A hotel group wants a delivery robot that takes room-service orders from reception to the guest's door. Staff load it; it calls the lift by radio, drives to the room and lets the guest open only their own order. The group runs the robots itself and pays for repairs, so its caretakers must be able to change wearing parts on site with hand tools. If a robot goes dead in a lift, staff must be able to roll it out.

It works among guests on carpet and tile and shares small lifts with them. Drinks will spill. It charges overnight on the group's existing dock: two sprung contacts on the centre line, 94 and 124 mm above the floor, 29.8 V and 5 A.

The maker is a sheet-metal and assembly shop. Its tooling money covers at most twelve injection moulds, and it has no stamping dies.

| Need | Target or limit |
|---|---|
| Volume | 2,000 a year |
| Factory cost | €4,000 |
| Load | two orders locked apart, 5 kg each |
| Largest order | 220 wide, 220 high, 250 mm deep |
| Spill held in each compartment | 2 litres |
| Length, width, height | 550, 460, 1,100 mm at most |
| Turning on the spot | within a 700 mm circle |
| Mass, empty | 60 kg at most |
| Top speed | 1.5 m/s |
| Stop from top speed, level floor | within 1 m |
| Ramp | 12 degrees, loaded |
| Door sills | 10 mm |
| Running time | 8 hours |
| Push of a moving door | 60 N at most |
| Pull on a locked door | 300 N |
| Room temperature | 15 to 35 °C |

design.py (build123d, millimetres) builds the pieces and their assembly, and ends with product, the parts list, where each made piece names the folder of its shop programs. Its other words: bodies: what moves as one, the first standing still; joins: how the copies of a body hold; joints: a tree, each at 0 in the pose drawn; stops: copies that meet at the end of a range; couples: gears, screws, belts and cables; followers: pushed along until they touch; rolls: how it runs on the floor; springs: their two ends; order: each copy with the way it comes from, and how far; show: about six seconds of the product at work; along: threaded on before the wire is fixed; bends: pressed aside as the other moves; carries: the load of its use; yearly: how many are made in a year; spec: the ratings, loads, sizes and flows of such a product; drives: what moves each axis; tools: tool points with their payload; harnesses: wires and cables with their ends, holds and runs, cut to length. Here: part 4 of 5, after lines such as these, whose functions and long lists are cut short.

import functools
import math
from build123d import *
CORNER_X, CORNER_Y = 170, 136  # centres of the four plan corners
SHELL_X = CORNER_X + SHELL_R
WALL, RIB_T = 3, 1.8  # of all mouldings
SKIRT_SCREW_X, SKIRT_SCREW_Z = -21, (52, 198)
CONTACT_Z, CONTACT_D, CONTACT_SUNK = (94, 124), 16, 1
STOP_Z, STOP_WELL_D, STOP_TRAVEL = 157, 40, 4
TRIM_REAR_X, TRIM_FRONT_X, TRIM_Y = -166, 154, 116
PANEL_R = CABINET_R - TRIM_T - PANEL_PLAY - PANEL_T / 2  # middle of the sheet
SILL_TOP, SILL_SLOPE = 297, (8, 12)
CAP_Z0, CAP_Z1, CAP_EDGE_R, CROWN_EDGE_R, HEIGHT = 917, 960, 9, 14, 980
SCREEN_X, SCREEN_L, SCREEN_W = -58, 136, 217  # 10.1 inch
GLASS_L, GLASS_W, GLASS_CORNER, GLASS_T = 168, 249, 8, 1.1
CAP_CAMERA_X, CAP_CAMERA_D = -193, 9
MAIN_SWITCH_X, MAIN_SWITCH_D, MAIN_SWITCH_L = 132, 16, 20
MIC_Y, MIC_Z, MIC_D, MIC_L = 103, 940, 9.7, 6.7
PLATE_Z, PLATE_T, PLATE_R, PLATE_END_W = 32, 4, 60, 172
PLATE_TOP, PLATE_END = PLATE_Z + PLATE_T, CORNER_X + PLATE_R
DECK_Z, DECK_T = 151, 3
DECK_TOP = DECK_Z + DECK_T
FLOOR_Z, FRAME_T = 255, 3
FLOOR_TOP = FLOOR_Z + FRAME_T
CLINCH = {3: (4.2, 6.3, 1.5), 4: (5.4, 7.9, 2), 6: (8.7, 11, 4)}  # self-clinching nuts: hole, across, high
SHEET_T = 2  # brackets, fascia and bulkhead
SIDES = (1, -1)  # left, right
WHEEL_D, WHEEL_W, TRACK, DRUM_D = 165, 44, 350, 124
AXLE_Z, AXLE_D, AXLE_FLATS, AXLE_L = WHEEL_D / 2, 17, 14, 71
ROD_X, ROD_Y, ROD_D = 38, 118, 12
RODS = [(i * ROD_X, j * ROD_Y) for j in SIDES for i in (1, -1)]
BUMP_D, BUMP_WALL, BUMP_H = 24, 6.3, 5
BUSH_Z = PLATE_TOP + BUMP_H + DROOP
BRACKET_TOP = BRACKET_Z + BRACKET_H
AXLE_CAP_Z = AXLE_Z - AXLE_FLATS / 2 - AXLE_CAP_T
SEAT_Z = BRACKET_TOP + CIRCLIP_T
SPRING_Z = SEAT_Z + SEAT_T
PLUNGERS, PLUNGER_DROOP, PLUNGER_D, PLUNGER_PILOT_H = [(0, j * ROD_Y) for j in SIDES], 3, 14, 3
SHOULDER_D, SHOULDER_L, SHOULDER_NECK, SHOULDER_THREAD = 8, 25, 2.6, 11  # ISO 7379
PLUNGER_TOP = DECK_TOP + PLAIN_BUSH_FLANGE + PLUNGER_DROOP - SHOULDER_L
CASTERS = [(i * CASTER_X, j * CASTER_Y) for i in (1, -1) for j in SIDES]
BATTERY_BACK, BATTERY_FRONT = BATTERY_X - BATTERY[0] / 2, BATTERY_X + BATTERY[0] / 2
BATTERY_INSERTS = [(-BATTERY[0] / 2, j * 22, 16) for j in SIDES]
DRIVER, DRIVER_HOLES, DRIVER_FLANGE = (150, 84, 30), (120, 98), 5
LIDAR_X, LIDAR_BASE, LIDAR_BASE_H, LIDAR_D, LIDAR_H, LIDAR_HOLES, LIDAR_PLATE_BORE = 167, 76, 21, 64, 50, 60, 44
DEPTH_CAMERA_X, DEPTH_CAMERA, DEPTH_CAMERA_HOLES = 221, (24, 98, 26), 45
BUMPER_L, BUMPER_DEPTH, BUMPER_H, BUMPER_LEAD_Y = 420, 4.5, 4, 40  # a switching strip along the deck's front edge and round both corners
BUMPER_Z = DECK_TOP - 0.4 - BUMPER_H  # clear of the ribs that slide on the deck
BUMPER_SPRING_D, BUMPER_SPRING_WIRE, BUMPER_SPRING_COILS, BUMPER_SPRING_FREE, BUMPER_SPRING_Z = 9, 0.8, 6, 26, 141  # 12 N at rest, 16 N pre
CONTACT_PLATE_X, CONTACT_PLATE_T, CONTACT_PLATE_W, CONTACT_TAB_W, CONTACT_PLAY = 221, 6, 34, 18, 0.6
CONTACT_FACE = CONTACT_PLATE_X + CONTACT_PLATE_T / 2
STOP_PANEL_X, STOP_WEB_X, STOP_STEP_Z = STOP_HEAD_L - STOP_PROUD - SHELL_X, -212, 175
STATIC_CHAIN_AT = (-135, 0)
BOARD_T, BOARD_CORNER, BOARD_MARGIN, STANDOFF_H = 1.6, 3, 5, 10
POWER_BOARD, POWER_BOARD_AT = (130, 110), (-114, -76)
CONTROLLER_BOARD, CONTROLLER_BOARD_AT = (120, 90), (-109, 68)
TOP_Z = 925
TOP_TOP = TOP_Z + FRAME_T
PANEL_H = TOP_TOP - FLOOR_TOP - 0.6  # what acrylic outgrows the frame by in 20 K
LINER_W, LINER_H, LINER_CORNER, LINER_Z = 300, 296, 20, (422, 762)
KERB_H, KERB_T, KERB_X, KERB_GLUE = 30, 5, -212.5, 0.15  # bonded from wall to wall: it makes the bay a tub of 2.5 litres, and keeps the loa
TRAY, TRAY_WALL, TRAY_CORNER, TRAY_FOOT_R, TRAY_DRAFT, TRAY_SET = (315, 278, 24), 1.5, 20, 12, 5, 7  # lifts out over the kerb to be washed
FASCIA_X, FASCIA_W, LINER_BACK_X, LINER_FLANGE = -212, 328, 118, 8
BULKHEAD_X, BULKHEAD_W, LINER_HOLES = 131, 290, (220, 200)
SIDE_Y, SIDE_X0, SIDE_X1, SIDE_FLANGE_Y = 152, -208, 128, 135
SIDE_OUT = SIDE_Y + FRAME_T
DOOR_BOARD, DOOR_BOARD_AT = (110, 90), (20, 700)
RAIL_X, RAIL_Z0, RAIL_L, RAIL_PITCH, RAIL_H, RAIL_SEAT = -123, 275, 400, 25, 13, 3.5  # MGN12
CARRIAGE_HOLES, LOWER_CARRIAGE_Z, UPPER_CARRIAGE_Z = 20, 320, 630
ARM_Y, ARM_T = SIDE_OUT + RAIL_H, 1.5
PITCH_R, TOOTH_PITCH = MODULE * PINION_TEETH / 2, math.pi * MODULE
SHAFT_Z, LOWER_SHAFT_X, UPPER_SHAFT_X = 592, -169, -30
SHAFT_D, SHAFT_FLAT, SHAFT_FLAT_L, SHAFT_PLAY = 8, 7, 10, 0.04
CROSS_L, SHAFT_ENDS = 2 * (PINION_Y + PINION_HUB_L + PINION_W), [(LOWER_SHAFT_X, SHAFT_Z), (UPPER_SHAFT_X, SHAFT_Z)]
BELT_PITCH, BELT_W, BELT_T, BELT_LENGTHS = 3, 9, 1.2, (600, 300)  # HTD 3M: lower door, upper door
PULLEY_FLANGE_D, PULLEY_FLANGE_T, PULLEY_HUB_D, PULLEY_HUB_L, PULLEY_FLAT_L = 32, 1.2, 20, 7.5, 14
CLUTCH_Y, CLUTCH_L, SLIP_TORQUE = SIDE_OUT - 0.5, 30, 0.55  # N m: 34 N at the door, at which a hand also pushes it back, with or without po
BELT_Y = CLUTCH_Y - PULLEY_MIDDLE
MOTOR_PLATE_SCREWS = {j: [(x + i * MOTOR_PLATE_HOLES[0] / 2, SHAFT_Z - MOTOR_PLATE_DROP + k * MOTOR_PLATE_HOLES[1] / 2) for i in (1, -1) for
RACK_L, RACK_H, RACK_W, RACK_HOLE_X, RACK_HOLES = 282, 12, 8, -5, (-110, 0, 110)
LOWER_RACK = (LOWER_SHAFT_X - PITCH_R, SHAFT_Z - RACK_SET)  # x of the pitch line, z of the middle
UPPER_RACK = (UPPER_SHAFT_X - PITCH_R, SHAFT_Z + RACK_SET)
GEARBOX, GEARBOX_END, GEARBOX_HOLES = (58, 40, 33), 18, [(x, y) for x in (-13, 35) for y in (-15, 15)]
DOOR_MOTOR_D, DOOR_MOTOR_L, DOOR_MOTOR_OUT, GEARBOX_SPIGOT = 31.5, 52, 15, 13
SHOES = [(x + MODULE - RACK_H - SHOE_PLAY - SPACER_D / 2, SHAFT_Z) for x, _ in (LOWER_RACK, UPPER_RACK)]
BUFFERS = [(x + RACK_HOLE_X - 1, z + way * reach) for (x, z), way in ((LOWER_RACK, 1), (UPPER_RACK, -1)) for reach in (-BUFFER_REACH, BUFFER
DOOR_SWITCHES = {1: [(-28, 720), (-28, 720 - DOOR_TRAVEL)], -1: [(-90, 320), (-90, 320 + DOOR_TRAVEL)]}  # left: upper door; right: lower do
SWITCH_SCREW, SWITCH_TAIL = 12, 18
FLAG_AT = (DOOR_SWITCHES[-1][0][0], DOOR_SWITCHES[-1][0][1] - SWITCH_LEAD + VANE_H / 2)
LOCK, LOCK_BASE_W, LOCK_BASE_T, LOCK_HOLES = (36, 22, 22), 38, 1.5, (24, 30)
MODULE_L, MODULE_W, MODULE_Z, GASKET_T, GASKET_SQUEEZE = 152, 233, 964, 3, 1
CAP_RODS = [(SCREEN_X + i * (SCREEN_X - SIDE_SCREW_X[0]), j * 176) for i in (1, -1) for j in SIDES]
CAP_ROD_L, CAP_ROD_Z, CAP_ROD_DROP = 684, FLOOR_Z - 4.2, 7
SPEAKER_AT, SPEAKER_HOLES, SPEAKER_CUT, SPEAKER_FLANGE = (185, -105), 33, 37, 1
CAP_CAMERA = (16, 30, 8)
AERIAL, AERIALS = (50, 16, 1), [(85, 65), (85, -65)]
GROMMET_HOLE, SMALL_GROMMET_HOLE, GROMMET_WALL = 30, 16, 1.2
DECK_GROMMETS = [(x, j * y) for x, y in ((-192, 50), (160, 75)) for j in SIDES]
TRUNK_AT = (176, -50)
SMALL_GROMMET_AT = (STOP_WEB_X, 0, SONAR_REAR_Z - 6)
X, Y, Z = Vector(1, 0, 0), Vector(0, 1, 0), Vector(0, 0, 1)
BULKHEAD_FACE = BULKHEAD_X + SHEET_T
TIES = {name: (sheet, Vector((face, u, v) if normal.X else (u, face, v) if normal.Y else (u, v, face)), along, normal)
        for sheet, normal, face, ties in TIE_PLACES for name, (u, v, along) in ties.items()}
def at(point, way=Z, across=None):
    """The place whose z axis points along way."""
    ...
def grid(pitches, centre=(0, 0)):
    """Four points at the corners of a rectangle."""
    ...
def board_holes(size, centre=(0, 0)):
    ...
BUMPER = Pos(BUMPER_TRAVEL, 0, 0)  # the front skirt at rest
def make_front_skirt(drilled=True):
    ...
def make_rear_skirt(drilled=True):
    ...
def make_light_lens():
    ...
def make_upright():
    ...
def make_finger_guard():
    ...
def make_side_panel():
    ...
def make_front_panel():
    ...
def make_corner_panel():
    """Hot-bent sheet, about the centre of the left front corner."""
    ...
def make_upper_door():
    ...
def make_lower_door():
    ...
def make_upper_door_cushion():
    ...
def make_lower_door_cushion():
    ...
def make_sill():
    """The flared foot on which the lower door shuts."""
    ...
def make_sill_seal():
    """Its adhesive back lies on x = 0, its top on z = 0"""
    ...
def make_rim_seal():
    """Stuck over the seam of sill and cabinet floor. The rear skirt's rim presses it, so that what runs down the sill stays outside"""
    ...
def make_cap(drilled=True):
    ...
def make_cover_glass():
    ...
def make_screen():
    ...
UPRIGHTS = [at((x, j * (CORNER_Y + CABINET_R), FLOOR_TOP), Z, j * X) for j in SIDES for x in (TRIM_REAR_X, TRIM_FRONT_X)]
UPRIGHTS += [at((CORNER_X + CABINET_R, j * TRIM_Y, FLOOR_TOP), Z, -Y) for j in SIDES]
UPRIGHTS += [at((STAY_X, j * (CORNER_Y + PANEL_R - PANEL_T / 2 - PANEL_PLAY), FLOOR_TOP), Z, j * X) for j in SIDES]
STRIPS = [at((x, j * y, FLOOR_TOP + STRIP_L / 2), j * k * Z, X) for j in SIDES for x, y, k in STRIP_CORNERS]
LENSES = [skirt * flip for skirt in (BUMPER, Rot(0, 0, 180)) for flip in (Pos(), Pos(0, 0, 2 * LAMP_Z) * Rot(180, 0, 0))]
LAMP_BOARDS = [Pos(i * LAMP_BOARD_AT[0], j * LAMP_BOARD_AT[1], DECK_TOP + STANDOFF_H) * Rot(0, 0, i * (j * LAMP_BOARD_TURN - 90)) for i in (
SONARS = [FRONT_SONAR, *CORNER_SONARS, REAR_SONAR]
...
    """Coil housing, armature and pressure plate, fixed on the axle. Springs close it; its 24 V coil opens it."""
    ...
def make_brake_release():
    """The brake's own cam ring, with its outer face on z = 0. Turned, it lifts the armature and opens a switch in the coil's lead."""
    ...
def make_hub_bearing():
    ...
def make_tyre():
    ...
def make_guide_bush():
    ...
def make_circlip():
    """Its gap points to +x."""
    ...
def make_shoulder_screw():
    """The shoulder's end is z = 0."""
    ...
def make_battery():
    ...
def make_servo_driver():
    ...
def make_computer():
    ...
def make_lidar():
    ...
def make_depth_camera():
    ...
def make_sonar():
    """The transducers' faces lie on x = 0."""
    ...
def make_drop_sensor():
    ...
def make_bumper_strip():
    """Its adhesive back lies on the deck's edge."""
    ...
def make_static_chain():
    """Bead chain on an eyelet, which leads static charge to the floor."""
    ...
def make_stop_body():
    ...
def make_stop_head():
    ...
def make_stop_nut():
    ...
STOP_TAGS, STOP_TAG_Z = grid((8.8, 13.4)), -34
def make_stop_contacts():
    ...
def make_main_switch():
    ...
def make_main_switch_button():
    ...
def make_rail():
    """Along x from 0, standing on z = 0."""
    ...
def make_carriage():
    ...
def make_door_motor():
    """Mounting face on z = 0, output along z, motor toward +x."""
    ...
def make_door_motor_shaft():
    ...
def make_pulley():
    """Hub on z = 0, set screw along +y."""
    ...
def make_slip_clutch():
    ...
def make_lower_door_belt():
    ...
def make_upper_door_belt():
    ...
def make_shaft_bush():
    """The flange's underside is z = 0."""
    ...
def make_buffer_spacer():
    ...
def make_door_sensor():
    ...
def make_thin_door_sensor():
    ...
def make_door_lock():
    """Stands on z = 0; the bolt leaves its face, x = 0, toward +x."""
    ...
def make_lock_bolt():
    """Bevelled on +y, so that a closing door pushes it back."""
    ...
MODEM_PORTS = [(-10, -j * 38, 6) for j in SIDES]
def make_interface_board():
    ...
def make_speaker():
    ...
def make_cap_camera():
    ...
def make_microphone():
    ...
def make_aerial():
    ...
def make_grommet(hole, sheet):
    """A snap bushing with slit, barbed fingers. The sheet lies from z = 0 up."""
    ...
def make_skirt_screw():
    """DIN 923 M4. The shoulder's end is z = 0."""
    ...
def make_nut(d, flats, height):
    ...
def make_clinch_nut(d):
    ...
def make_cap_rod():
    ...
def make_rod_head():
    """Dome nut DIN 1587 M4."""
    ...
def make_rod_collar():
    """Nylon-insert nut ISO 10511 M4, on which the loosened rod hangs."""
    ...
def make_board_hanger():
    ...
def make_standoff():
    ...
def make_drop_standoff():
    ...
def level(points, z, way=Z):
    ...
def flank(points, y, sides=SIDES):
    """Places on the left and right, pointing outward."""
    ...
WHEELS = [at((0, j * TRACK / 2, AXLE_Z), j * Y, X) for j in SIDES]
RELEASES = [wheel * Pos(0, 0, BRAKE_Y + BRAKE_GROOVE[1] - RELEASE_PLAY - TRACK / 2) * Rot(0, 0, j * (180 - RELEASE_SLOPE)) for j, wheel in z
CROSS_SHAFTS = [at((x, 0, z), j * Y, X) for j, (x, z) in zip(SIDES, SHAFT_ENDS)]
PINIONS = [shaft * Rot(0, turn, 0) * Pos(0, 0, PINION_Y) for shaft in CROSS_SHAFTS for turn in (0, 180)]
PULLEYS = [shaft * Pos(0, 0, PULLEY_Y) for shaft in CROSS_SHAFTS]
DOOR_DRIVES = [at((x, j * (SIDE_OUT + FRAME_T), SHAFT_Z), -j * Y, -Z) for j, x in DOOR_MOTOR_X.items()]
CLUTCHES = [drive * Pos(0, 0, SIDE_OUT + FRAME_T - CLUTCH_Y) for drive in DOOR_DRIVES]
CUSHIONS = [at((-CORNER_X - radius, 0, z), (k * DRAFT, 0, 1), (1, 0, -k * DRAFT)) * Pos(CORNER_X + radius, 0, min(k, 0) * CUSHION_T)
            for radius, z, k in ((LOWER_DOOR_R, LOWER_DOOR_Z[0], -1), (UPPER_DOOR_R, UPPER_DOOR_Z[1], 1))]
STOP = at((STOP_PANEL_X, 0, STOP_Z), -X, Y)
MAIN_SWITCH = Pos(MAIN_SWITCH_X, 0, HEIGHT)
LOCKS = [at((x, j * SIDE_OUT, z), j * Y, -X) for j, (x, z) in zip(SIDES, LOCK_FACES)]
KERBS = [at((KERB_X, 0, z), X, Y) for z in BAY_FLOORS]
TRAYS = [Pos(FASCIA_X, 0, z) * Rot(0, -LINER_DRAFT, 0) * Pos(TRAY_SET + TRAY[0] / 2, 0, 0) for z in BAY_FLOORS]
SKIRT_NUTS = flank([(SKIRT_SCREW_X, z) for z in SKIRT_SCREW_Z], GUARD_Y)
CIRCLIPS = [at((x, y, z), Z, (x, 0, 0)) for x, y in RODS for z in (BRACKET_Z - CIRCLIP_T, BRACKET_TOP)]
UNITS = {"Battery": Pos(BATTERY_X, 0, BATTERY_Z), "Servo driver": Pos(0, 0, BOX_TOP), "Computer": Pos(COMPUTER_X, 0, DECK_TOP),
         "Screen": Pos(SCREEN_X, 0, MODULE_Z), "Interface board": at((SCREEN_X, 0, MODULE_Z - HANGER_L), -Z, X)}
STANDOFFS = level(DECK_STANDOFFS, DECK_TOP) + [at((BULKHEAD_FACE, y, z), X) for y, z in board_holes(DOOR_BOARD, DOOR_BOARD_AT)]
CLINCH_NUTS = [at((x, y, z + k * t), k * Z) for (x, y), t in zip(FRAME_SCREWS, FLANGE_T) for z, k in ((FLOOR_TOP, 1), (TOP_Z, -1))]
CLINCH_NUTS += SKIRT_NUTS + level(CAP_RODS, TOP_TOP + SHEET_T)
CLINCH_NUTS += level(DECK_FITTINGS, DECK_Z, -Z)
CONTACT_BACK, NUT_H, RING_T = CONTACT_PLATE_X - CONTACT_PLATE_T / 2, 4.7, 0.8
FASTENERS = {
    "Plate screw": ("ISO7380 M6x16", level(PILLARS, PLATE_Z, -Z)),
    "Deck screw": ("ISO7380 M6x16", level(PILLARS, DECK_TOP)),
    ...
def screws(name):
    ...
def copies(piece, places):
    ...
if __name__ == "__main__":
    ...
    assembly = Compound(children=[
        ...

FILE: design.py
        *copies(make_bump_stop(), level(RODS, PLATE_TOP) + level(RODS, DECK_Z - BUMP_H)),  # Bump stop
        *copies(make_motor_bracket(), [at((0, j * ROD_Y, BRACKET_TOP), -Z, X) for j in SIDES]),  # Motor bracket
        *copies(make_axle_cap(), [Pos(0, j * ROD_Y, AXLE_CAP_Z) for j in SIDES]),  # Axle cap
        *copies(make_guide_bush(), level(RODS, BUSH_Z)),  # Guide bush
        *copies(make_circlip(), CIRCLIPS),  # Circlip
        *copies(make_spring_seat(), level(RODS, SEAT_Z)),  # Spring seat
        *copies(make_spring(), level(RODS, SPRING_Z)),  # Spring
        *copies(make_plunger_spring(), level(PLUNGERS, SPRING_Z)),  # Plunger spring
        *copies(make_plunger(), level(PLUNGERS, BRACKET_TOP)),  # Plunger
        *copies(make_shoulder_screw(), level(PLUNGERS, PLUNGER_TOP)),  # Shoulder screw
        *copies(make_shaft_bush(), level(PLUNGERS, DECK_TOP)),  # Plunger bush
        *copies(make_hub_stator(), WHEELS),  # Hub stator
        *copies(make_hub_winding(), WHEELS),  # Hub winding
        *copies(make_hub_brake(), WHEELS),  # Hub brake
        *copies(make_brake_release(), RELEASES),  # Brake release
        *copies(make_release_lever(), RELEASES),  # Release lever
        *copies(make_hub_rotor(), WHEELS),  # Hub rotor
        *copies(make_hub_bearing(), [p * Pos(0, 0, z) for p in WHEELS for z in HUB_BEARING_Z]),  # Hub bearing
        *copies(make_tyre(), WHEELS),  # Tyre
        UNITS["Battery"] * make_battery(),  # Battery-1
        *copies(make_battery_runner(), [Pos(BATTERY_BACK, y, z) for y, z in RUNNER_ENDS]),  # Battery runner
        Pos() * make_battery_handle(),  # Battery handle-1
        Pos() * make_battery_keeper(),  # Battery keeper-1
        Pos() * make_battery_box(),  # Battery box-1
        UNITS["Servo driver"] * make_servo_driver(),  # Servo driver-1
        UNITS["Computer"] * make_computer(),  # Computer-1
        Pos(*POWER_BOARD_AT, DECK_TOP + STANDOFF_H) * make_power_board(),  # Power board-1
        Pos(*CONTROLLER_BOARD_AT, DECK_TOP + STANDOFF_H) * make_controller_board(),  # Controller board-1
        *copies(make_lamp_board(), LAMP_BOARDS),  # Lamp board
        Pos(LIDAR_X, 0, DECK_TOP) * make_lidar_plate(),  # Lidar plate-1
        Pos(LIDAR_X, 0, DECK_TOP + FRAME_T) * make_lidar(),  # Lidar-1
        Pos(DEPTH_CAMERA_X, 0, DECK_TOP) * make_depth_camera(),  # Depth camera-1
        *copies(make_sonar(), SONARS),  # Sonar
        *copies(make_drop_sensor(), DROPS),  # Drop sensor
        *copies(make_drop_standoff(), level(DROP_SCREWS, DECK_Z, -Z)),  # Drop standoff
        Pos(0, 0, BUMPER_Z) * make_bumper_strip(),  # Bumper strip-1
        at((CONTACT_FACE, 0, BUMPER_SPRING_Z), X) * make_bumper_spring(),  # Bumper spring-1
        Pos(*STATIC_CHAIN_AT, PLATE_Z) * make_static_chain(),  # Static chain-1
        Pos(CONTACT_PLATE_X, 0, 0) * make_contact_plate(),  # Contact plate-1
        *copies(make_dock_contact(), [at((CONTACT_FACE, 0, z), X) for z in CONTACT_Z]),  # Dock contact
        *copies(make_nut(5, 8, NUT_H), [at((x, 0, z), -X) for x in (CONTACT_BACK, CONTACT_BACK - NUT_H - RING_T) for z in CONTACT_Z]),  # Contact nut
        Pos() * make_stop_bracket(),  # Stop bracket-1
        STOP * make_stop_body(),  # Stop button body-1
        STOP * make_stop_head(),  # Stop button head-1
        STOP * make_stop_nut(),  # Stop button nut-1
        STOP * make_stop_contacts(),  # Stop button contacts-1
        *copies(make_wheel_guard(), [Pos(SKIRT_SCREW_X, 0, 0) * Rot(0, 0, turn) for turn in (0, 180)]),  # Wheel guard
        BUMPER * make_front_skirt(),  # Front skirt-1
        Rot(0, 0, 180) * make_rear_skirt(),  # Rear skirt-1
        *copies(make_light_lens(), LENSES),  # Light lens
        Pos(0, 0, FLOOR_Z) * make_cabinet_floor(),  # Cabinet floor-1
        Pos(0, 0, TOP_Z) * make_top_frame(),  # Top frame-1
        *copies(make_upright(), UPRIGHTS),  # Upright
        *copies(make_finger_guard(), STRIPS),  # Finger guard
        Pos() * make_left_side_plate(),  # Left side plate-1
        Pos() * make_right_side_plate(),  # Right side plate-1
        Pos(FASCIA_X, 0, 0) * make_fascia(),  # Fascia-1
        Pos(BULKHEAD_X, 0, 0) * make_bulkhead(),  # Bulkhead-1
        *copies(make_liner(), [Pos(FASCIA_X, 0, z) for z in LINER_Z]),  # Liner
        *copies(make_kerb(), KERBS),  # Kerb
        *copies(make_drip_tray(), TRAYS),  # Drip tray
        *copies(make_tray_pad(), [place * Pos(0, 0, TRAY_WALL) for place in TRAYS]),  # Tray pad
        at((BULKHEAD_FACE + STANDOFF_H, *DOOR_BOARD_AT), X, Y) * make_door_board(),  # Door board-1
        *copies(make_rail(), [at((RAIL_X, j * SIDE_OUT, RAIL_Z0), j * Y, Z) for j in SIDES]),  # Rail
        *copies(make_carriage(), [at((RAIL_X, j * SIDE_OUT, z), j * Y, Z) for z in (LOWER_CARRIAGE_Z, UPPER_CARRIAGE_Z) for j in SIDES]),  # Carriage
        *copies(make_door_motor(), DOOR_DRIVES),  # Door motor
        *copies(make_door_motor_shaft(), DOOR_DRIVES),  # Door motor shaft
        *copies(make_cross_shaft(), CROSS_SHAFTS),  # Cross shaft
        *copies(make_shaft_bush(), flank(SHAFT_ENDS, SIDE_OUT)),  # Shaft bush
        *copies(make_motor_plate(), DOOR_DRIVES),  # Motor plate
        *copies(make_slip_clutch(), CLUTCHES),  # Slip clutch
        *copies(make_pulley(), PULLEYS),  # Pulley
        CROSS_SHAFTS[0] * Pos(0, 0, BELT_Y) * make_lower_door_belt(),  # Lower door belt-1
        CROSS_SHAFTS[1] * Pos(0, 0, BELT_Y) * make_upper_door_belt(),  # Upper door belt-1
        *copies(make_pinion(), PINIONS),  # Pinion
        *copies(make_rack(), [Pos(x, j * (ARM_Y - RACK_W / 2), z) for x, z in (LOWER_RACK, UPPER_RACK) for j in SIDES]),  # Rack
        *copies(make_door_buffer(), flank(BUFFERS, SIDE_OUT)),  # Door buffer
        *copies(make_buffer_spacer(), flank(BUFFERS, SIDE_OUT)),  # Buffer spacer
        *copies(make_buffer_spacer(), flank(SHOES, SIDE_OUT)),  # Rack shoe
        *copies(make_door_sensor(), [at((x, SIDE_OUT, z), Y, -Z) for x, z in DOOR_SWITCHES[1]]),  # Door sensor
        *copies(make_thin_door_sensor(), [at((x, -SIDE_OUT, z), -Y, -Z) for x, z in DOOR_SWITCHES[-1]]),  # Thin door sensor
        at((FLAG_AT[0], -ARM_Y, FLAG_AT[1]), Y, X) * make_switch_flag(),  # Switch flag-1
        *copies(make_door_lock(), LOCKS),  # Door lock
        *copies(make_lock_bolt(), LOCKS),  # Lock bolt
        Pos() * make_left_lower_arm(),  # Left lower arm-1
        Pos() * make_right_lower_arm(),  # Right lower arm-1
        Pos() * make_left_upper_arm(),  # Left upper arm-1
        Pos() * make_right_upper_arm(),  # Right upper arm-1
        Pos() * make_lower_door(),  # Lower door-1
        Pos() * make_upper_door(),  # Upper door-1
        CUSHIONS[0] * make_lower_door_cushion(),  # Lower door cushion-1
        CUSHIONS[1] * make_upper_door_cushion(),  # Upper door cushion-1
        Pos() * make_sill(),  # Sill-1
        Pos(KERB_X, 0, SILL_TOP) * make_sill_seal(),  # Sill seal-1
        Pos() * make_rim_seal(),  # Rim seal-1
        *copies(make_side_panel(), [Pos((TRIM_REAR_X + TRIM_FRONT_X) / 2, j * (CORNER_Y + PANEL_R), FLOOR_TOP) for j in SIDES]),  # Side panel
        Pos(CORNER_X + PANEL_R, 0, FLOOR_TOP) * Rot(0, 0, 90) * make_front_panel(),  # Front panel-1
        *copies(make_corner_panel(), [at((CORNER_X, j * CORNER_Y, z), j * Z, X) for j, z in ((1, FLOOR_TOP), (-1, FLOOR_TOP + PANEL_H))]),  # Corner panel
        Pos() * make_cap(),  # Cap-1
        Pos(SCREEN_X, 0, HEIGHT - GLASS_T) * make_cover_glass(),  # Cover glass-1
        UNITS["Screen"] * make_screen(),  # Screen-1
        Pos(SCREEN_X, 0, HEIGHT - WALL - GASKET_T) * make_screen_gasket(),  # Screen gasket-1
        Pos(SCREEN_X, 0, 0) * make_screen_bracket(),  # Screen bracket-1
        UNITS["Interface board"] * make_interface_board(),  # Interface board-1
        Pos(*SPEAKER_AT, TOP_TOP) * make_speaker(),  # Speaker-1
        Pos(CAP_CAMERA_X, 0, HEIGHT - WALL) * make_cap_camera(),  # Cap camera-1
        at((SHELL_X - 0.6, MIC_Y, MIC_Z), X) * make_microphone(),  # Microphone-1
        *copies(make_aerial(), level(AERIALS, HEIGHT - WALL)),  # Aerial
        MAIN_SWITCH * make_main_switch(),  # Main switch-1
        MAIN_SWITCH * make_main_switch_button(),  # Main switch button-1
        MAIN_SWITCH * Pos(0, 0, -WALL - 3) * make_nut(MAIN_SWITCH_D, 19, 3),  # Main switch nut-1
        *copies(make_grommet(GROMMET_HOLE, FRAME_T), level(DECK_GROMMETS, DECK_Z) + level([TRUNK_AT], FLOOR_Z) + level([TRUNK_AT], TOP_Z)),  # Grommet
        at(SMALL_GROMMET_AT, X) * make_grommet(SMALL_GROMMET_HOLE, SHEET_T),  # Small grommet-1
        *copies(make_standoff(), STANDOFFS),  # Standoff
        *copies(make_board_hanger(), level(HANGERS, MODULE_Z, -Z)),  # Board hanger
        *copies(make_clinch_nut(4), CLINCH_NUTS),  # Clinch nut
        *copies(make_clinch_nut(6), level(CASTER_FEET, PLATE_Z, -Z)),  # Caster foot nut
        *copies(make_clinch_nut(4), [at((x, j * SIDE_Y, z), -j * Y) for j in SIDES for x, z in MOTOR_PLATE_SCREWS[j]]),  # Motor plate nut
        *copies(make_clinch_nut(3), [at((BULKHEAD_X, y, z), -X) for y, z in board_holes(DOOR_BOARD, DOOR_BOARD_AT)]),  # Standoff nut
        *copies(make_cap_rod(), level(CAP_RODS, CAP_ROD_Z, -Z)),  # Cap rod
        *copies(make_rod_head(), level(CAP_RODS, FLOOR_Z, -Z)),  # Rod head
        *copies(make_rod_collar(), level(CAP_RODS, FLOOR_TOP + CAP_ROD_DROP)),  # Rod collar
        *screws("Plate screw"),  # Plate screw
        *screws("Deck screw"),  # Deck screw
        *screws("Rod screw"),  # Rod screw
        *screws("Caster screw"),  # Caster screw
        *screws("Caster foot screw"),  # Caster foot screw
        *screws("Axle screw"),  # Axle screw
        *screws("Battery screw"),  # Battery screw
        *screws("Handle screw"),  # Handle screw
        *screws("Runner screw"),  # Runner screw
        *screws("Bracket screw"),  # Bracket screw
        *screws("Driver screw"),  # Driver screw
        *screws("Drop sensor screw"),  # Drop sensor screw
        *screws("Lever screw"),  # Lever screw
        *screws("Spring pilot screw"),  # Spring pilot screw
        *screws("Chain screw"),  # Chain screw
        *screws("Post screw"),  # Post screw
        *screws("Lidar screw"),  # Lidar screw
        *screws("Camera screw"),  # Camera screw
        *screws("Deck fitting screw"),  # Deck fitting screw
        *screws("Board screw"),  # Board screw
        *screws("Sonar screw"),  # Sonar screw
        *screws("Upright screw"),  # Upright screw
        *screws("Frame screw"),  # Frame screw
        *screws("Rail screw"),  # Rail screw
        *screws("Gearbox screw"),  # Gearbox screw
        *screws("Pinion set screw"),  # Pinion set screw
        *screws("Shaft set screw"),  # Shaft set screw
        *screws("Motor plate screw"),  # Motor plate screw
        *screws("Switch screw"),  # Switch screw
        *screws("Buffer screw"),  # Buffer screw
        *screws("Shoe screw"),  # Shoe screw
        *screws("Lock screw"),  # Lock screw
        *screws("Flag screw"),  # Flag screw
        *screws("Finger guard screw"),  # Finger guard screw
        *screws("Carriage screw"),  # Carriage screw
        *screws("Rack screw"),  # Rack screw
        *screws("Door screw"),  # Door screw
        *screws("Liner screw"),  # Liner screw
        *screws("Sill screw"),  # Sill screw
        *screws("Speaker screw"),  # Speaker screw
        *screws("Screen screw"),  # Screen screw
        *copies(make_skirt_screw(), [p * Pos(0, 0, CLINCH[4][2]) for p in SKIRT_NUTS]),  # Skirt screw
    ])


# ================================================================ wiring
# Rails
#   BAT+       battery, 25.2 V (29.4 charged), 20 A; Battery harness to the power board; its plug, behind the rear skirt, isolates the robot
#   DRIVE+     25 A fuse and drive relay, precharged and watched for a welded contact, 17 A, and 30 A for seconds; Drive harness to the servo driver;
#              through a 2 A fuse and the Trunk the door motors
#   DOCK+      dock contacts, 29.8 V, 5 A, through blocking diodes; Right loom. Only the charge relay and its 7.5 A fuse lead on to the pack, and the
#              controller closes it once the contacts have made. While the logic relay is off, the dock feeds +24V through a 3 A fuse: that starts a flat robot.
#   +24V       5 A fuse and logic relay, 3 A; feeds the converters, through a 3 A fuse and the Trunk the door board, and through a 2 A fuse and the
#              Stop harness the servo driver's logic and brake outputs
#   +12V       converter on the power board, 3 A, 1.5 A drawn; computer, and through a 0.5 A fuse the lamps
#   +12V       converter on the door board, 3 A, 1.3 A drawn; interface board and screen, and through a 1 A fuse the door locks and switches
#   +5V        converter, 3 A, 0.4 A drawn; through a 1 A fuse the controller board, sonars and drop sensors
# Drivers and inputs
#   hub motors, encoders and Hall sensors: servo driver, 2 x 15 A, on CAN; Left and Right motor harness
#   hub brakes: two outputs of the servo driver, 0.5 A each; the same harnesses. They close at standstill, or when +24V fails. Push mode on the screen opens
#              them up to walking pace, also with the stop button pressed. Without power the release levers open them; the driver then finds the coil open and won't run.
#   door motors: two DRV8870 on the door board, limited to 1.1 A; Lower and Upper door motor lead. A blocked door slips its clutch at a third of that,
#              so the shunt reads a steady rise, at which the door is reversed.
#   door locks and switches: two transistors and four inputs of the door board; Left and Right door loom
#   stop button: stop category 1; Stop harness. One contact opens the servo driver's enable loop, and it ramps the wheels down at 1.5 m/s2, in 1 s at most.
#              The other takes the supply from the drive relay's coil, which a capacitor holds in for about 1.7 s more.
#   main switch: pulls in the logic relay, which the controller then holds; a long press asks it to stop and shut down; Main switch lead, Head loom and Trunk
#   battery management: current, charge and temperature on CAN; Battery bus
#   sonars, drop sensors, bumper and left lamps: controller board; right lamps: power board
#              The controller pulls the drop sensors' open collectors up to 3.3 V, so a broken lead reads as a drop.
#   lidar and depth camera: USB of the computer. The camera sees the floor from 0.3 m ahead, and the robot passes 0.4 m/s only on floor that it has seen.
#   screen, touch panel, camera, microphone, speaker and aerials: interface board
LINK = "+12V +5V GND DRIVE_EN CHARGE_EN STOP_SENSE DOCK_SENSE BAT_SENSE RIGHT_LAMPS DRIVE_SENSE PRECHARGE POWER_HOLD KEY_SENSE"
CABINET_SUPPLY, STOP_LOOP = "+24V_DOOR +24V_MOTOR GND GND POWER_ON", "STOP_IN STOP_OK"
DRIVER_SUPPLY = "+24V_DRIVER GND"
CAN, USB = "CAN_H CAN_L GND", "+5V D_N D_P GND"
SONAR_NETS = [f"+5V TRIG{n} ECHO{n} GND" for n in range(1, 5)]
DROP_NETS, BUMPER_NETS = [f"+5V DROP{n} GND" for n in range(1, len(DROPS) + 1)], "BUMPER GND"
DOOR_MOTOR_NETS, LOCK_NETS = ("LOWER_A LOWER_B", "UPPER_A UPPER_B"), ("+12V LOWER_BOLT", "+12V UPPER_BOLT")
DOOR_SENSOR_NETS = [f"+12V {storey}_{end} GND" for storey in ("UPPER", "LOWER") for end in ("SHUT", "OPEN")]
COLOURS = ("yellow", "green", "blue", "white", "orange", "violet", "grey")
TIE_RISE = 3.5  # from a sheet to the middle of a tied bundle


def header(board, ref, **more):
    return {"board": board if "-" in board else f"{board} board-1", "ref": ref, **more}

def plugged(unit, socket, copy=1, **more):
    plug, mouth, out, row = SOCKETS[unit][socket]
    place = (SONARS[copy - 1] if unit == "Sonar" else UNITS[unit]) * at(mouth, out, row)
    return {"on": f"{unit}-{copy}", "by": plug, "at": place.position, "out": place.z_axis.direction, "row": place.x_axis.direction, **more}


def lead(copy, point, out, by="lead", **more):
    return {"on": copy, "by": by, "at": point, "out": out, **more}


def wires(nets, one, other, size, amps, first=1, other_first=1):
    """Pin to pin in a row, from the given first pin of each end."""
    return [[net, f"{one}.{first + n}", f"{other}.{other_first + n}", f"{size} {'black' if net == 'GND' else 'red' if '+' in net else COLOURS[n % len(COLOURS)]}", amps]
            for n, net in enumerate(nets.split())]


def covered(cover, *via):
    return {"via": list(via), "cover": cover}


def harness(name, after, ends, runs, conductors, forks=None, tapes=None):
    """Ties are found by their names in the runs; forks are loose breakouts and tapes stick under the cap, each a point and a way."""
    stations = [station for run in runs for station in (run["via"] if isinstance(run, dict) else run) if isinstance(station, str)]
    holds = {tie: {"tie": f"{sheet}-1", "at": point + normal * TIE_RISE, "along": along} for tie, (sheet, point, along, normal) in TIES.items() if tie in stations}
    holds |= {fork: {"at": point, "along": along} for fork, (point, along) in (forks or {}).items()}
    holds |= {tape: {"by": "tape", "on": "Cap-1", "at": point, "along": along} for tape, (point, along) in (tapes or {}).items()}
    return {"name": name, "after": after, "ends": ends, "holds": holds, "runs": runs,
            "wires": [c for c in conductors if isinstance(c, list)], "cables": [c for c in conductors if isinstance(c, dict)]}


def ready_made(name, after, kind, d, amps, one, other, *via):
    return harness(name, after, {"a": one, "b": other}, [["a", *via, "b"]], [{"kind": kind, "d": d, "from": "a", "to": "b", "amps": amps}])


def motor_harness(name, j, n):
    ends = {"hub": lead(f"Hub stator-{n}", (0, j * (TRACK / 2 - AXLE_L), AXLE_Z), -j * Y),
            **{socket: plugged("Servo driver", f"{socket} {j}", keyed="by length") for socket in ("phases", "encoder", "brake")}}
    runs = [covered("braid", "hub", 105, (8, j * 86, 82), (30, j * 77, 86), f"motor {j}", 70, (98, j * 72, 104), "fork"),
            ["fork", 39, "phases"], ["fork", 70, (106, j * 18, 126), "encoder"], ["fork", 55, (104, j * 33, 116), "brake"]]
    conductors = wires("U V W", "hub", "phases", "AWG16 silicone", 14) + wires("+5V A B HALL_U HALL_V HALL_W GND", "hub", "encoder", "AWG28 silicone", 0.05, 4)
    conductors += wires("BRAKE+ BRAKE", "hub", "brake", "AWG26 silicone", 0.5, 11)
    return harness(name, "Driver screw-1", ends, runs, conductors, {"fork": ((116, j * 50, 122), Y)})


def door_motor_lead(name, n, *via):
    tail = DOOR_DRIVES[n - 1] * Pos(GEARBOX[0] - GEARBOX_END + DOOR_MOTOR_L, 0, -GEARBOX[2] / 2)
    ends = {"bridge": header("Door", f"J{2 + n}", keyed="by length"), "motor": lead(f"Door motor-{n}", tail.position, -Z)}
    return harness(name, f"Motor plate screw-{4 * n}", ends, [["motor", *via, "bridge"]], wires(DOOR_MOTOR_NETS[n - 1], "bridge", "motor", "AWG22", 1))


def door_loom(name, n, runs):
    """One door's lock, and the two switches of the other door."""
    j = SIDES[n - 1]
    ends = {"inputs": header("Door", f"J{4 + n}", keyed="by length"), "lock": lead(f"Door lock-{n}", (LOCKS[n - 1] * Pos(-LOCK[0], 0, 6)).position, X)}
    ends |= {end: lead(f"{DOOR_SENSOR[j]}-{k}", (x, j * (SIDE_OUT + TIE_RISE), z - SWITCH_TAIL), -Z) for k, (end, (x, z)) in enumerate(zip(("shut", "open"), DOOR_SWITCHES[j]), 1)}
    conductors = [wire for k, end in enumerate(("shut", "open")) for wire in wires(DOOR_SENSOR_NETS[2 * n - 2 + k], "inputs", end, "AWG26", 0.02, 1 + 3 * k)]
    return harness(name, FRAME_BUILT, ends, runs, conductors + wires(LOCK_NETS[n - 1], "inputs", "lock", "AWG24", 0.4, 7))


def eyes(*numbers):
    return {f"eye {n}": lead(f"Drop sensor-{n}", DROPS[n - 1].position, Z) for n in numbers}


def eye_run(n):
    """From the tie over a caster down to a drop sensor."""
    x, y, _ = DROPS[n - 1].position
    i, j = round(math.copysign(1, x)), round(math.copysign(1, y))
    if n > len(CASTERS):
        return [f"corner {n - len(CASTERS)}", 95, (180, j * 134, 143), (145, j * 140, 143), f"side drop {j}", 100, (x, j * 186, 128), f"eye {n}"]
    return [f"corner {n}", 110, (i * 198, j * 130, 136), (i * 208, j * 116, 116), (i * 221, j * 101, 98), f"eye {n}"]


def eye_wires(*numbers, first=1):
    return [wire for k, n in enumerate(numbers) for wire in wires(DROP_NETS[n - 1], "drops", f"eye {n}", "AWG26", 0.03, first + 3 * k)]


def lamp_wires():
    return wires("+12V LAMP", "lamps", "front", "AWG26", 0.06) + wires("+12V LAMP", "lamps", "rear", "AWG26", 0.06, 3)


BASE_WIRED, CABINET_ON, BATTERY_IN = "Board screw-1", "Post screw-1", "Handle screw-1"
FRAME_BUILT, HEAD_ON, CAP_BUILT = "Upright screw-1", "Frame screw-11", "Board screw-21"
DOOR_SENSOR = {1: "Door sensor", -1: "Thin door sensor"}
STOP_PINS = {str(n): (STOP * Pos(x, y, STOP_TAG_Z)).position for n, (x, y) in enumerate(STOP_TAGS, 1)}
SWITCH_PLUG = (94, -52, TOP_TOP + 8)

HARNESSES = [
    motor_harness("Left motor", 1, 1),
    motor_harness("Right motor", -1, 2),
    harness("Battery", BATTERY_IN, {"pack": plugged("Battery", "out"), "board": header("Power", "J1")},
            [["pack", 220, (-186, -53, 86), (-196, -56, 122), (-194, -56, 190), (-178, -63, 222), "board"]], wires("GND BAT+", "pack", "board", "AWG12 silicone", 20)),
    harness("Battery bus", BATTERY_IN, {"pack": plugged("Battery", "bus"), "board": header("Controller", "J9", keyed="one bus: either socket serves")},
            [covered("twisted", "pack", 195, (-178, 53, 86), (-194, 56, 122), (-194, 56, 176), (-176, 62, 198), "board")], wires(CAN, "pack", "board", "AWG26", 0.05)),
    harness("Drive", BASE_WIRED, {"driver": plugged("Servo driver", "power"), "board": header("Power", "J2", keyed="socket half; the battery's is the pin half")},
            [["driver", 55, "drive", 200, (-170, -42, 128), (-191, -44, 146), (-191, -44, 195), (-176, -43, 220), "board"]], wires("GND DRIVE+", "driver", "board", "AWG12 silicone", 17)),
    harness("Driver bus", BASE_WIRED, {"driver": plugged("Servo driver", "can"), "board": header("Controller", "J3", keyed="by length")},
            [covered("twisted", "driver", 70, "can", 160, (-175, 48, 136), (-192, 50, 150), (-190, 50, 180), (-174, 50, 196), "board")], wires(CAN, "driver", "board", "AWG26", 0.05)),
    harness("Stop", BASE_WIRED, {"button": lead("Stop button contacts-1", (STOP_PANEL_X - STOP_TAG_Z, 0, STOP_Z), X, "solder", pins=STOP_PINS),
                                 "board": header("Power", "J5"), "driver": plugged("Servo driver", "enable")},
            [["button", 34, "fork"], ["fork", 70, (-150, -4, 196), "board"], ["fork", 70, (-160, 0, 147), (-148, 0, 143), "enable", 60, "driver"]],
            wires(STOP_LOOP, "button", "board", "AWG22", 0.1) + wires("ENABLE_OUT ENABLE_IN", "button", "driver", "AWG22", 0.02, 3)
            + wires(DRIVER_SUPPLY, "board", "driver", "AWG22", 1.2, 3, 3), {"fork": ((-165, 0, 172), Z)}),
    harness("Link", BASE_WIRED, {"power": header("Power", "J6"), "control": header("Controller", "J1")},
            [["power", 85, (-76, 2, 200), "control"]], wires(LINK, "power", "control", "AWG24", 0.3)),
    harness("Computer supply", BASE_WIRED, {"board": header("Power", "J4"), "computer": plugged("Computer", "power")},
            [["board", 60, (-42, -44, 198), (-30, -37, 184), "computer"]], wires("+12V_MAIN GND", "board", "computer", "AWG20", 1.3)),
    harness("Serial", BASE_WIRED, {"board": header("Controller", "J2", keyed="by length"), "computer": plugged("Computer", "serial")},
            [covered("twisted", "board", 60, (-44, 41, 191), (-28, 36, 181), "computer")], wires("TX>RX RX>TX GND", "board", "computer", "AWG26", 0.01)),
    harness("Rear sonar", BASE_WIRED, {"sonar": plugged("Sonar", "plug", 4), "board": header("Controller", "J6", keyed="by length")},
            [["sonar", 100, (-198, 0, 190), (-160, 20, 194), "board"]], wires(SONAR_NETS[3], "board", "sonar", "AWG26", 0.02)),
    harness("Left loom", BASE_WIRED,
            {"lamps": header("Controller", "J8", keyed="by length"), "drops": header("Controller", "J7"), "front": header("Lamp board-1", "J1"), "rear": header("Lamp board-3", "J1"),
             **eyes(1, 2, 5, 6), "bumper": lead("Bumper strip-1", (PLATE_END + 2, BUMPER_LEAD_Y, BUMPER_Z), -Z)},
            [["lamps", 50, (-116, 114, 188), "fork"], ["drops", 50, (-97, 114, 190), "fork"], ["fork", 39, "left rear", 70, "rear"],
             covered("tape", "fork", 124, (-50, 138, 160), "left middle", 95, (60, 139, 159), "left front"), ["left front", 90, "front"],
             covered("tape", "left front", 135, (145, 112, 168), (158, 84, 170), (160, 76, 148), "under"), ["under", 45, "corner 1"], ["under", 45, "front drop"],
             ["front drop", 175, (184, -20, 143), (184, -70, 143), "corner 2"], ["front drop", 75, (204, 32, 138), (222, 36, 130), "bumper"], *map(eye_run, (1, 2, 5, 6))],
            lamp_wires() + eye_wires(1, 2) + wires(BUMPER_NETS, "drops", "bumper", "AWG26", 0.01, 7) + eye_wires(5, 6, first=9),
            {"fork": ((-98, 128, 172), Z), "under": ((180, 80, 132), X)}),
    harness("Rear drops", BASE_WIRED, {"drops": header("Controller", "J10"), **eyes(3, 4)},
            [covered("tape", "drops", 115, (-172, 72, 196), (-198, 52, 180), (-199, 48, 152), "under"), ["under", 85, (-198, 72, 126), "corner 3"],
             ["under", 115, (-208, 20, 128), (-217, -20, 138), "rear drop", 75, (-205, -68, 141), (-198, -86, 143), "corner 4"], *map(eye_run, (3, 4))],
            eye_wires(3, 4), {"under": ((-199, 48, 138), Z)}),
    harness("Right loom", BASE_WIRED,
            {"lamps": header("Power", "J8"), "charge": header("Power", "J3"), "front": header("Lamp board-2", "J1"), "rear": header("Lamp board-4", "J1"),
             **{f"ring {n}": lead(f"Dock contact-{n}", (CONTACT_BACK - NUT_H, 0, z), -Y, "ring M5", row=-X) for n, z in enumerate(CONTACT_Z, 1)}},
            [["lamps", 55, (-84, -133, 188), "fork"], ["charge", 125, (-132, -136, 208), (-148, -146, 180), "right rear"], ["fork", 42, "right rear", 90, "rear"],
             covered("tape", "fork", 93, (-40, -139, 160), "right middle", 95, (60, -139, 159), "right front"), ["right front", 90, "front"],
             ["right front", 170, (145, -112, 168), (158, -86, 170), (161, -76, 145), (180, -78, 134), "dock"], ["dock", 80, (204, -30, 112), "ring 1"], ["dock", 53, "ring 2"]],
            lamp_wires() + wires("GND", "charge", "ring 1", "AWG18", 5) + wires("DOCK+", "charge", "ring 2", "AWG18", 5, 2), {"fork": ((-70, -143, 162), X)}),
    ready_made("Lidar", BASE_WIRED, "USB cable", 3.5, 0.4, lead("Lidar-1", (LIDAR_X - LIDAR_BASE / 2, 26, 165), -X), plugged("Computer", "lidar"),
               50, "lidar", 105, (98, 92, 164), (75, 104, 168)),
    ready_made("Depth camera", BASE_WIRED, "USB cable", 3.5, 0.4, lead("Depth camera-1", (DEPTH_CAMERA_X - DEPTH_CAMERA[0] / 2, -44, 165), -X), plugged("Computer", "camera"),
               75, "camera", 135, (110, -66, 162), (100, -96, 166), (78, -104, 168)),
    harness("Front sonars", FRAME_BUILT, {"board": header("Controller", "J5", after=CABINET_ON), **{f"pair {n}": plugged("Sonar", "plug", n, keyed="by length") for n in (1, 2, 3)}},
            [covered("braid", "board", 140, (-45, 84, 232), "sonar 1", 145, "sonar 2"), ["sonar 2", 90, (190, 25, 244), "pair 1"], ["sonar 2", 115, (186, 110, 244), "pair 2"],
             ["sonar 2", 155, (204, 20, 250), "sonar 3", 100, (192, -125, 244), "pair 3"]],
            [w for n in range(3) for w in wires(SONAR_NETS[n], "board", f"pair {n + 1}", "AWG26", 0.02, 1 + 4 * n)]),
    harness("Trunk", FRAME_BUILT, {"power": header("Power", "J7", after=CABINET_ON), "bus": header("Controller", "J4", keyed="by length", after=CABINET_ON),
                                   "power in": header("Door", "J1"), "bus in": header("Door", "J2")},
            [["power", 125, (-44, -56, 232), "trunk 1"], covered("twisted", "bus", 155, (-50, 35, 225), (-34, -14, 246), "trunk 1"),
             covered("braid", "trunk 1", 128, "trunk 2", 155, (158, -44, 235), (176, -45, 254), (165, -40, 290), "trunk 3", 145, "trunk 4", 146, "trunk 5"),
             ["trunk 5", 90, (166, -12, 645), "power in"], covered("twisted", "trunk 5", 90, (166, 4, 645), "bus in")],
            wires(CABINET_SUPPLY, "power", "power in", "AWG22", 1) + wires(CAN, "bus", "bus in", "AWG26", 0.05)),
    door_motor_lead("Lower door motor", 1, 65, (92, 168, 476), "lower motor 1", 125, (140, 156, 474), (146, 132, 505), "lower motor 2", 95, (140, 96, 590), "lower motor 3", 85, (165, 68, 665)),
    door_motor_lead("Upper door motor", 2, 70, (84, -168, 476), "upper motor 1", 125, (140, -156, 474), (146, -132, 505), "upper motor 2", 135, (150, -104, 584), (150, -60, 602), "upper motor 3",
                    100, (168, -34, 672)),
    door_loom("Left door loom", 1,
              [["shut", 115, (-14, 158, 660), "left switches 3"], ["open", 80, (-15, 159, 424), "left switches 2", 132, "left switches 1", 80, (8, 159, 634), "left switches 3"],
               ["lock", 75, (-12, 160, 294), "left lock", 142, "left switches 2"],
               covered("tape", "left switches 3", 61, "left switches 4", 145, (140, 156, 640), (156, 136, 620), (146, 110, 616), "left door"), ["left door", 100, (170, 88, 692), "inputs"]]),
    door_loom("Right door loom", 2,
              [["open", 50, "right switches 1", 87, "right switches 2", 87, "right switches 3", 100, (-70, -159, 296), "right switches 4"], ["shut", 75, (-80, -159, 283), "right switches 4"],
               covered("tape", "right switches 4", 142, "right switches 5", 145, (138, -156, 283), (146, -120, 296), "right switches 6", 147, "right switches 7", 149, "right door"),
               ["right door", 130, (168, -62, 698), "inputs"], ["lock", 96, "right lock", 160, (140, -156, 688), (152, -138, 640), (146, -112, 616), "right door"]]),
    ready_made("Network", HEAD_ON, "Cat6 slim patch cable", 3.8, 0.1, plugged("Computer", "network", after=CABINET_ON), plugged("Interface board", "network"),
               150, (28, -104, 196), (40, -92, 236), "network 1", 205, (152, -59, 230), (177, -56, 254), (165, -60, 300), "network 2", 137, "network 3", 137, "network 4", 137, "network 5",
               315, (165, -62, 885), (178, -56, 926), (178, -28, 948), "network 6", 320, (170, 95, 932), (125, 130, 932), (82, 95, 934), (62, 36, 943)),
    # This loom and the network cable each lie in a service loop, so that the cap is plugged in 200 above its place.
    harness("Head loom", HEAD_ON, {"board": header("Door", "J7", keyed="by length"), "supply": plugged("Interface board", "power"), "speaker": plugged("Interface board", "speaker", keyed="by length"),
                                   "coil": lead("Speaker-1", (SPEAKER_AT[0], SPEAKER_AT[1] + 15, TOP_TOP - 13), Y),
                                   "switch": {"by": "JST SM 2", "at": SWITCH_PLUG, "out": -Y, "row": X, "mates": "Main switch.plug"}},
            [covered("tape", "board", 80, (166, -16, 754), "head 1", 79, "head 2", 170, (166, -42, 905), (171, -44, 928), (152, -36, 946), (123, -50, 937), "head 3"),
             covered("twisted", "coil", 130, (178, -68, 911), (170, -56, 926), (152, -48, 941), (125, -58, 935), "head 3"),
             covered("tape", "head 3", 255, (122, -138, 934), (94, -162, 933), (62, -132, 934), (62, -62, 940), "fork"), ["fork", 50, "supply"], covered("twisted", "fork", 55, "speaker"),
             ["head 3", 85, (108, -106, 936), "switch"]],
            wires("+12V_MAIN GND", "board", "supply", "AWG22", 0.8) + wires("POWER_ON GND", "board", "switch", "AWG24", 0.02, 3) + wires("SPK_P SPK_N", "speaker", "coil", "AWG26", 0.6),
            {"fork": ((36, -32, 946), X)}),
    harness("Main switch", CAP_BUILT, {"button": lead("Main switch-1", (MAIN_SWITCH_X, 0, HEIGHT - MAIN_SWITCH_L), -Z),
                                       "plug": {"by": "JST SM 2", "at": SWITCH_PLUG, "out": Y, "row": X, "mates": "Head loom.switch"}},
            [["button", 200, (138, 22, 940), (120, 58, 934), (96, 36, 934), "plug"]], wires("POWER_ON GND", "button", "plug", "AWG24", 0.02)),
    harness("Microphone", CAP_BUILT, {"capsule": lead("Microphone-1", (SHELL_X - 0.6 - MIC_L, MIC_Y, MIC_Z), -X), "board": plugged("Interface board", "microphone", keyed="by length")},
            [covered("twisted", "capsule", 135, (170, MIC_Y, 960), "roof", 150, (60, 85, 964), (25, 48, 953), "board")], wires("MIC GND", "board", "capsule", "AWG28", 0.01),
            tapes={"roof": ((110, MIC_Y, HEIGHT - WALL - 1), X)}),
    harness("Cap camera", CAP_BUILT, {"module": lead("Cap camera-1", (CAP_CAMERA_X, CAP_CAMERA[1] / 2, HEIGHT - WALL - 5), Y), "board": plugged("Interface board", "camera", keyed="by length")},
            [covered("twisted", "module", 130, (-186, 45, 964), (-160, 45, 953), (-130, 27, 951), "board")], wires(USB, "board", "module", "AWG28", 0.15)),
    ready_made("Display", CAP_BUILT, "eDP display cable, flex", 3, 0.6, plugged("Screen", "display"), plugged("Interface board", "display"),
               130, (-162, -42, 968), (-176, -40, 954), (-160, -36, 942)),
    harness("Touch", CAP_BUILT, {"panel": plugged("Screen", "touch"), "board": plugged("Interface board", "touch", keyed="by length")},
            [covered("twisted", "panel", 105, (-156, 0, 968), (-165, 0, 958), (-154, 0, 949), "board")], wires(USB, "board", "panel", "AWG28", 0.05)),
    *[ready_made(f"Aerial {n}", CAP_BUILT, "micro coax", 1.1, 0.01, lead(f"Aerial-{n}", (x - 3, y, HEIGHT - WALL - 2.2), -X),
                 lead("Interface board-1", (UNITS["Interface board"] * Pos(port)).position, -Z, "U.FL", exit=j * Y, keyed="by length"),
                 190, (40, j * 68, 960), (-10, j * 76, 949), (-58, j * 70, 947))
      for n, (j, (x, y), port) in enumerate(zip(SIDES, AERIALS, MODEM_PORTS), 1)],
]


# ================================================================ the product
def named(piece, *numbers):
    return [f"{piece}-{n}" for n in numbers]


def run(piece, first, last):
    return named(piece, *range(first, last + 1))


def every(screw):
    return run(screw, 1, len(FASTENERS[screw][1]))


def made(material, finish, *pieces, **more):
    return {p: {"folder": p.lower().replace(" ", "_"), "material": material, "finish": finish, **more} for p in pieces}


def bought(name, material, finish, grams, **more):
    return {"bought": name, "material": material, "finish": finish, "grams": grams, **more}


def threads(d, mouths, way, depth, male=False, pitch=None):
    pitch = pitch or {3: 0.5, 4: 0.7, 5: 0.8, 6: 1}[d]
    return [{"male": male, "d": d, "pitch": pitch, "from": p, "to": Vector(p) + way * depth} for p in mouths]


def put(names, way, travel=40, **more):
    return {"put": [names] if isinstance(names, str) else names, "from": way, "travel": travel, **more}


def group(name, first, *steps):
    return {"group": name, "steps": [{"put": [first]}, *steps]}


def both_sides(names, travel=30):
    """The first half of the copies comes from the left, the second from the right."""
    return [put(names[:len(names) // 2], Y, travel), put(names[len(names) // 2:], -Y, travel)]


def buffers(numbers, way):
    return [put(named(piece, *numbers), way, 60) for piece in ("Buffer spacer", "Buffer screw", "Door buffer")]


def clinch(first, last):
    """Nuts in the lower and the upper flange of a wall."""
    nuts = run("Clinch nut", first, last)
    return [put(nuts[::2], Z, 10), put(nuts[1::2], -Z, 10)]


HUB_MOTOR = "6.5 inch brushless servo hub motor 24 V 160 W, 8 N m, 1400-line encoder, spring-applied brake 8 N m with detented hand release"
CASTER = "swivel castor, top plate 66 x 66, 65 x 24 polyurethane, 40 kg"
GUIDE = "profile rail and carriage miniature 12, long, 400 long, two carriages, 3.72 kN"
WORM_MOTOR = "worm gear motor 24 V 60 rpm, 1 N m, 58 x 40, 8 mm shaft"
STOP_BUTTON = "emergency stop button 16 mm, 30 mm head, twist release, 2 NC"
PUSH_BUTTON = "panel push button 16 mm, momentary, flush, 3 A, with leads"
DOOR_LOCK = "solenoid latch 12 V 0.4 A, sprung 10 x 10 bolt, 10 throw, holds 500 N, with leads"
HUB_THREAD = threads(4, [(0, SHAFT_D / 2, PULLEY_HUB_L / 2)], Y, (PULLEY_HUB_D - SHAFT_D) / 2)
DOOR_FORCE = round(1000 * SLIP_TORQUE / PITCH_R)
WHITE, BLACK = "#ecebe4 plastic", "#0c0d10 plastic"
DRIVE_SIDES = [("left", 1, 1), ("right", -1, 2)]  # name, side, copy
DOORS = [("lower", 1, LOWER_SHAFT_X), ("upper", 2, UPPER_SHAFT_X)]  # name, copy, shaft

PIECES = {
    **made("PC-ABS", WHITE, "Front skirt", "Rear skirt", "Cap"),
    **made("PC-ABS", BLACK, "Upper door", "Lower door", "Sill"),
    **made("acrylic", BLACK, "Side panel", "Front panel", "Corner panel"),
    **made("PC", "#b4d2ff plastic", "Light lens"),
    **made("ABS", "#b9bcc0 plastic", "Liner", "Kerb"),
    **made("PP", "#b9bcc0 plastic", "Drip tray"),
    **made("aluminium 6063-T6", "aluminium", "Upright"),
    **made("aluminium 6063-T6", "black anodised aluminium", "Finger guard"),
    **made("mild steel S235", "black paint", "Bottom plate", "Deck"),
    **made("structural steel S355", "zinc steel", "Caster bracket", "Wheel guard", "Release lever"),
    **made("steel DC01", "zinc steel", "Battery box", "Battery handle", "Battery keeper", "Screen bracket"),
    **made("steel DC01", "black paint", "Stop bracket", "Left lower arm", "Right lower arm", "Left upper arm", "Right upper arm"),
    **made("free-cutting steel 11SMnPb30", "zinc steel", "Pillar", "Post", "Cross shaft"),
    **made("hardened shaft steel", "ground steel", "Guide rod"),
    **made("steel C45", "blackened steel", "Rack"),
    **made("aluminium 6061-T6", "aluminium", "Motor bracket", "Plunger", "Battery runner"),
    **made("steel C45", "zinc steel", "Axle cap", "Switch flag"),
    **made("aluminium 5052-H32", "aluminium", "Cabinet floor", "Top frame", "Left side plate", "Right side plate", "Bulkhead", "Lidar plate", "Motor plate"),
    **made("aluminium 5052-H32", "black paint", "Fascia"),
    **made("brass C360", "brass", "Pinion"),
    **made("brass C360", "nickel", "Dock contact"),
    **made("acetal (POM)", "white plastic", "Spring seat"),
    **made("acetal (POM)", "black plastic", "Contact plate"),
    **made("spring steel", "blackened steel", "Spring", "Plunger spring", "Bumper spring"),
    **made("rubber NBR", "black rubber", "Bump stop", "Door buffer"),
    **made("foam", "light grey foam", "Screen gasket"),
    **made("foam", "black foam", "Lower door cushion", "Upper door cushion"),
    **made("FR4", "green", "Power board", "Controller board", "Door board", "Lamp board"),
    "Hub stator": bought(HUB_MOTOR, "steel", "steel", 1150),
    "Hub winding": bought(HUB_MOTOR, "copper", "copper", 330),
    "Hub brake": bought(HUB_MOTOR, "steel", "zinc steel", 500),
    "Brake release": bought(HUB_MOTOR, "steel", "zinc steel", 30),
    "Hub rotor": bought(HUB_MOTOR, "aluminium", "aluminium", 1000),
    "Hub bearing": bought(HUB_MOTOR, "bearing steel", "steel", 40),
    "Tyre": bought(HUB_MOTOR, "TPU", "black rubber", 440),
    "Guide bush": bought("linear ball bush 12 x 21 x 57, long, sealed and greased, 657 N", "bearing steel", "ground steel", 80),
    "Circlip": bought("shaft circlip DIN 471 21 x 1.2, groove 20 x 1.3", "spring steel", "blackened steel", 1.4, flexible=True),
    "Shoulder screw": bought("shoulder screw 8 x 25, M6, ISO 7379, 12.9", "alloy steel", "blackened steel", 17,
                             threads=threads(6, [(0, 0, -SHOULDER_NECK)], -Z, SHOULDER_THREAD - SHOULDER_NECK, True)),
    "Rod washer": bought("heavy washer DIN 7349 M6, 17 x 3, zinc steel", "zinc steel", "zinc steel", 4.6),
    "Caster plate": bought(CASTER, "zinc steel", "zinc steel", 130),
    "Caster fork": bought(CASTER, "zinc steel", "zinc steel", 140),
    "Caster wheel": bought(CASTER, "polyurethane", "dark grey plastic", 75),
    "Battery": bought("lithium-ion battery pack 25.2 V 25 Ah, 40 A, with BMS protection, thermistor and CAN, in a hard case with blind M5 inserts", "ABS", "#24508c plastic", 4200,
                      threads=threads(5, BATTERY_INSERTS, X, 8)),
    "Servo driver": bought("dual hub servo driver 24 V, 2 x 15 A, 30 A peak, CAN, enable input with stop ramp, separate supply for logic and brake outputs", "aluminium", "black paint", 450,
                           threads=threads(4, [(x, y, 0) for x, y in grid(DRIVER_HOLES)], Z, DRIVER_FLANGE)),
    "Computer": bought("fanless industrial computer 12 V 15 W", "aluminium", "dark grey paint", 750),
    "Lidar": bought("sealed time-of-flight lidar 25 m, USB 5 V 2 W", "PC", "black plastic", 190, threads=threads(3, [(x, y, 0) for x, y in grid((LIDAR_HOLES,) * 2)], Z, 6)),
    "Depth camera": bought("colour and depth camera, USB 5 V 2 W", "aluminium", "black plastic", 90, threads=threads(3, [(0, y, 0) for _, y in CAMERA_SCREWS], Z, 6)),
    "Sonar": bought("twin ultrasonic range sensor 5 V", "ABS", "black plastic", 18, threads=threads(3, SONAR_THREADS, -Z, 7)),
    "Drop sensor": bought("infrared drop sensor 5 V, open-collector output, on while it sees the floor, with lead", "ABS", "black plastic", 6),
    "Bumper strip": bought(f"miniature safety edge 4 x 4.5, {BUMPER_L} long, adhesive, 8k2 end resistor, with lead", "TPE", "black rubber", 9),
    "Sill seal": bought("closed-cell EPDM foam tape 6 x 6, adhesive, cut to length", "foam", "black foam", 1.5),
    "Rim seal": bought("closed-cell EPDM foam tape 10 x 1.5, adhesive, cut to length", "foam", "black foam", 1),
    "Tray pad": bought("superabsorbent pad 284 x 246 x 5, for 2 litres, with food-safe cover", "foam", "light grey foam", 100),
    "Static chain": bought("antistatic bead chain with M4 eyelet", "stainless steel", "steel", 2),
    "Stop button body": bought(STOP_BUTTON, "pa6", "black plastic", 5, threads=threads(16, [(0, 0, -9.5)], Z, 9, True, 1)),
    "Stop button head": bought(STOP_BUTTON, "pa6", "#a01420 plastic", 6),
    "Stop button nut": bought(STOP_BUTTON, "pa6", "grey plastic", 1.5, threads=threads(16, [(0, 0, -SHEET_T)], -Z, 4, False, 1)),
    "Stop button contacts": bought(STOP_BUTTON, "pa6", "grey plastic", 5),
    "Main switch": bought(PUSH_BUTTON, "stainless steel", "steel", 10, threads=threads(16, [(0, 0, -12)], Z, 11.5, True, 1)),
    "Main switch button": bought(PUSH_BUTTON, "stainless steel", "chrome", 2),
    "Main switch nut": bought(PUSH_BUTTON, "brass", "nickel", 3, threads=threads(16, [(0, 0, 0)], Z, 3, False, 1)),
    "Rail": bought(GUIDE, "bearing steel", "ground steel", 260),
    "Carriage": bought(GUIDE, "bearing steel", "ground steel", 54, threads=threads(3, [(x, y, RAIL_H) for x, y in grid((CARRIAGE_HOLES,) * 2)], -Z, 4.2)),
    "Door motor": bought(WORM_MOTOR, "zinc alloy", "zinc alloy", 390, threads=threads(4, [(x, y, 0) for x, y in GEARBOX_HOLES], -Z, 6)),
    "Door motor shaft": bought(WORM_MOTOR, "steel", "steel", 18),
    "Pulley": bought("timing pulley HTD 3M, 30 teeth, 9 mm belt, bore 8", "aluminium", "aluminium", 24, threads=HUB_THREAD),
    "Slip clutch": bought(f"friction slip clutch, set to {SLIP_TORQUE} N m, bore 8, with timing pulley HTD 3M, 30 teeth, 9 mm belt", "aluminium", "aluminium", 55, threads=HUB_THREAD),
    **{f"{storey} door belt": bought(f"timing belt HTD 3M, {BELT_W} wide, endless, {length} long", "rubber", "black rubber", length / 50, flexible=True)
       for storey, length in zip(("Lower", "Upper"), BELT_LENGTHS)},
    **dict.fromkeys(("Shaft bush", "Plunger bush"), bought("flanged plain bush 8 x 10 x 5.5, flange 15, plastic", "filled pa6 with solid lubricant", "dark grey plastic", 0.4)),
    "Rack shoe": bought("round spacer M3 x 10, bore 3.2, outside 6, nylon", "pa6", "white plastic", 0.23),
    "Door lock": bought(DOOR_LOCK, "zinc steel", "zinc steel", 85),
    "Lock bolt": bought(DOOR_LOCK, "steel", "nickel", 17),
    "Buffer spacer": bought("aluminium round spacer M3 x 10, plain, outside 6", "aluminium", "aluminium", 0.55),
    "Door sensor": bought("flat inductive proximity sensor 12 V, 4 mm, NPN, with lead", "PBT", "orange plastic", 10),
    "Thin door sensor": bought("flat inductive proximity sensor 12 V, 3 mm, 6 thick, NPN, with lead", "PBT", "orange plastic", 7),
    "Cover glass": bought("toughened cover glass 249 x 168 x 1.1", "glass", "clear", 115),
    "Screen": bought("10.1 inch LCD touch module, eDP and USB, 3 W", "glass", "#7cc8ff plastic", 380),
    "Interface board": bought("Android interface board 12 V 6 W with 4G and Wi-Fi cards", "FR4", "#17406e plastic", 130),
    "Speaker": bought("full-range loudspeaker 40 x 40 x 18, 4 ohm, 3 W, with leads", "zinc steel", "dark grey paint", 44),
    "Cap camera": bought("USB camera module 5 V, with lead", "ABS", "black plastic", 8),
    "Microphone": bought("electret microphone capsule 9.7 x 6.7, -40 dB, with leads", "aluminium", "black", 1),
    "Aerial": bought("adhesive film aerial with U.FL lead", "PET", "black plastic", 2),
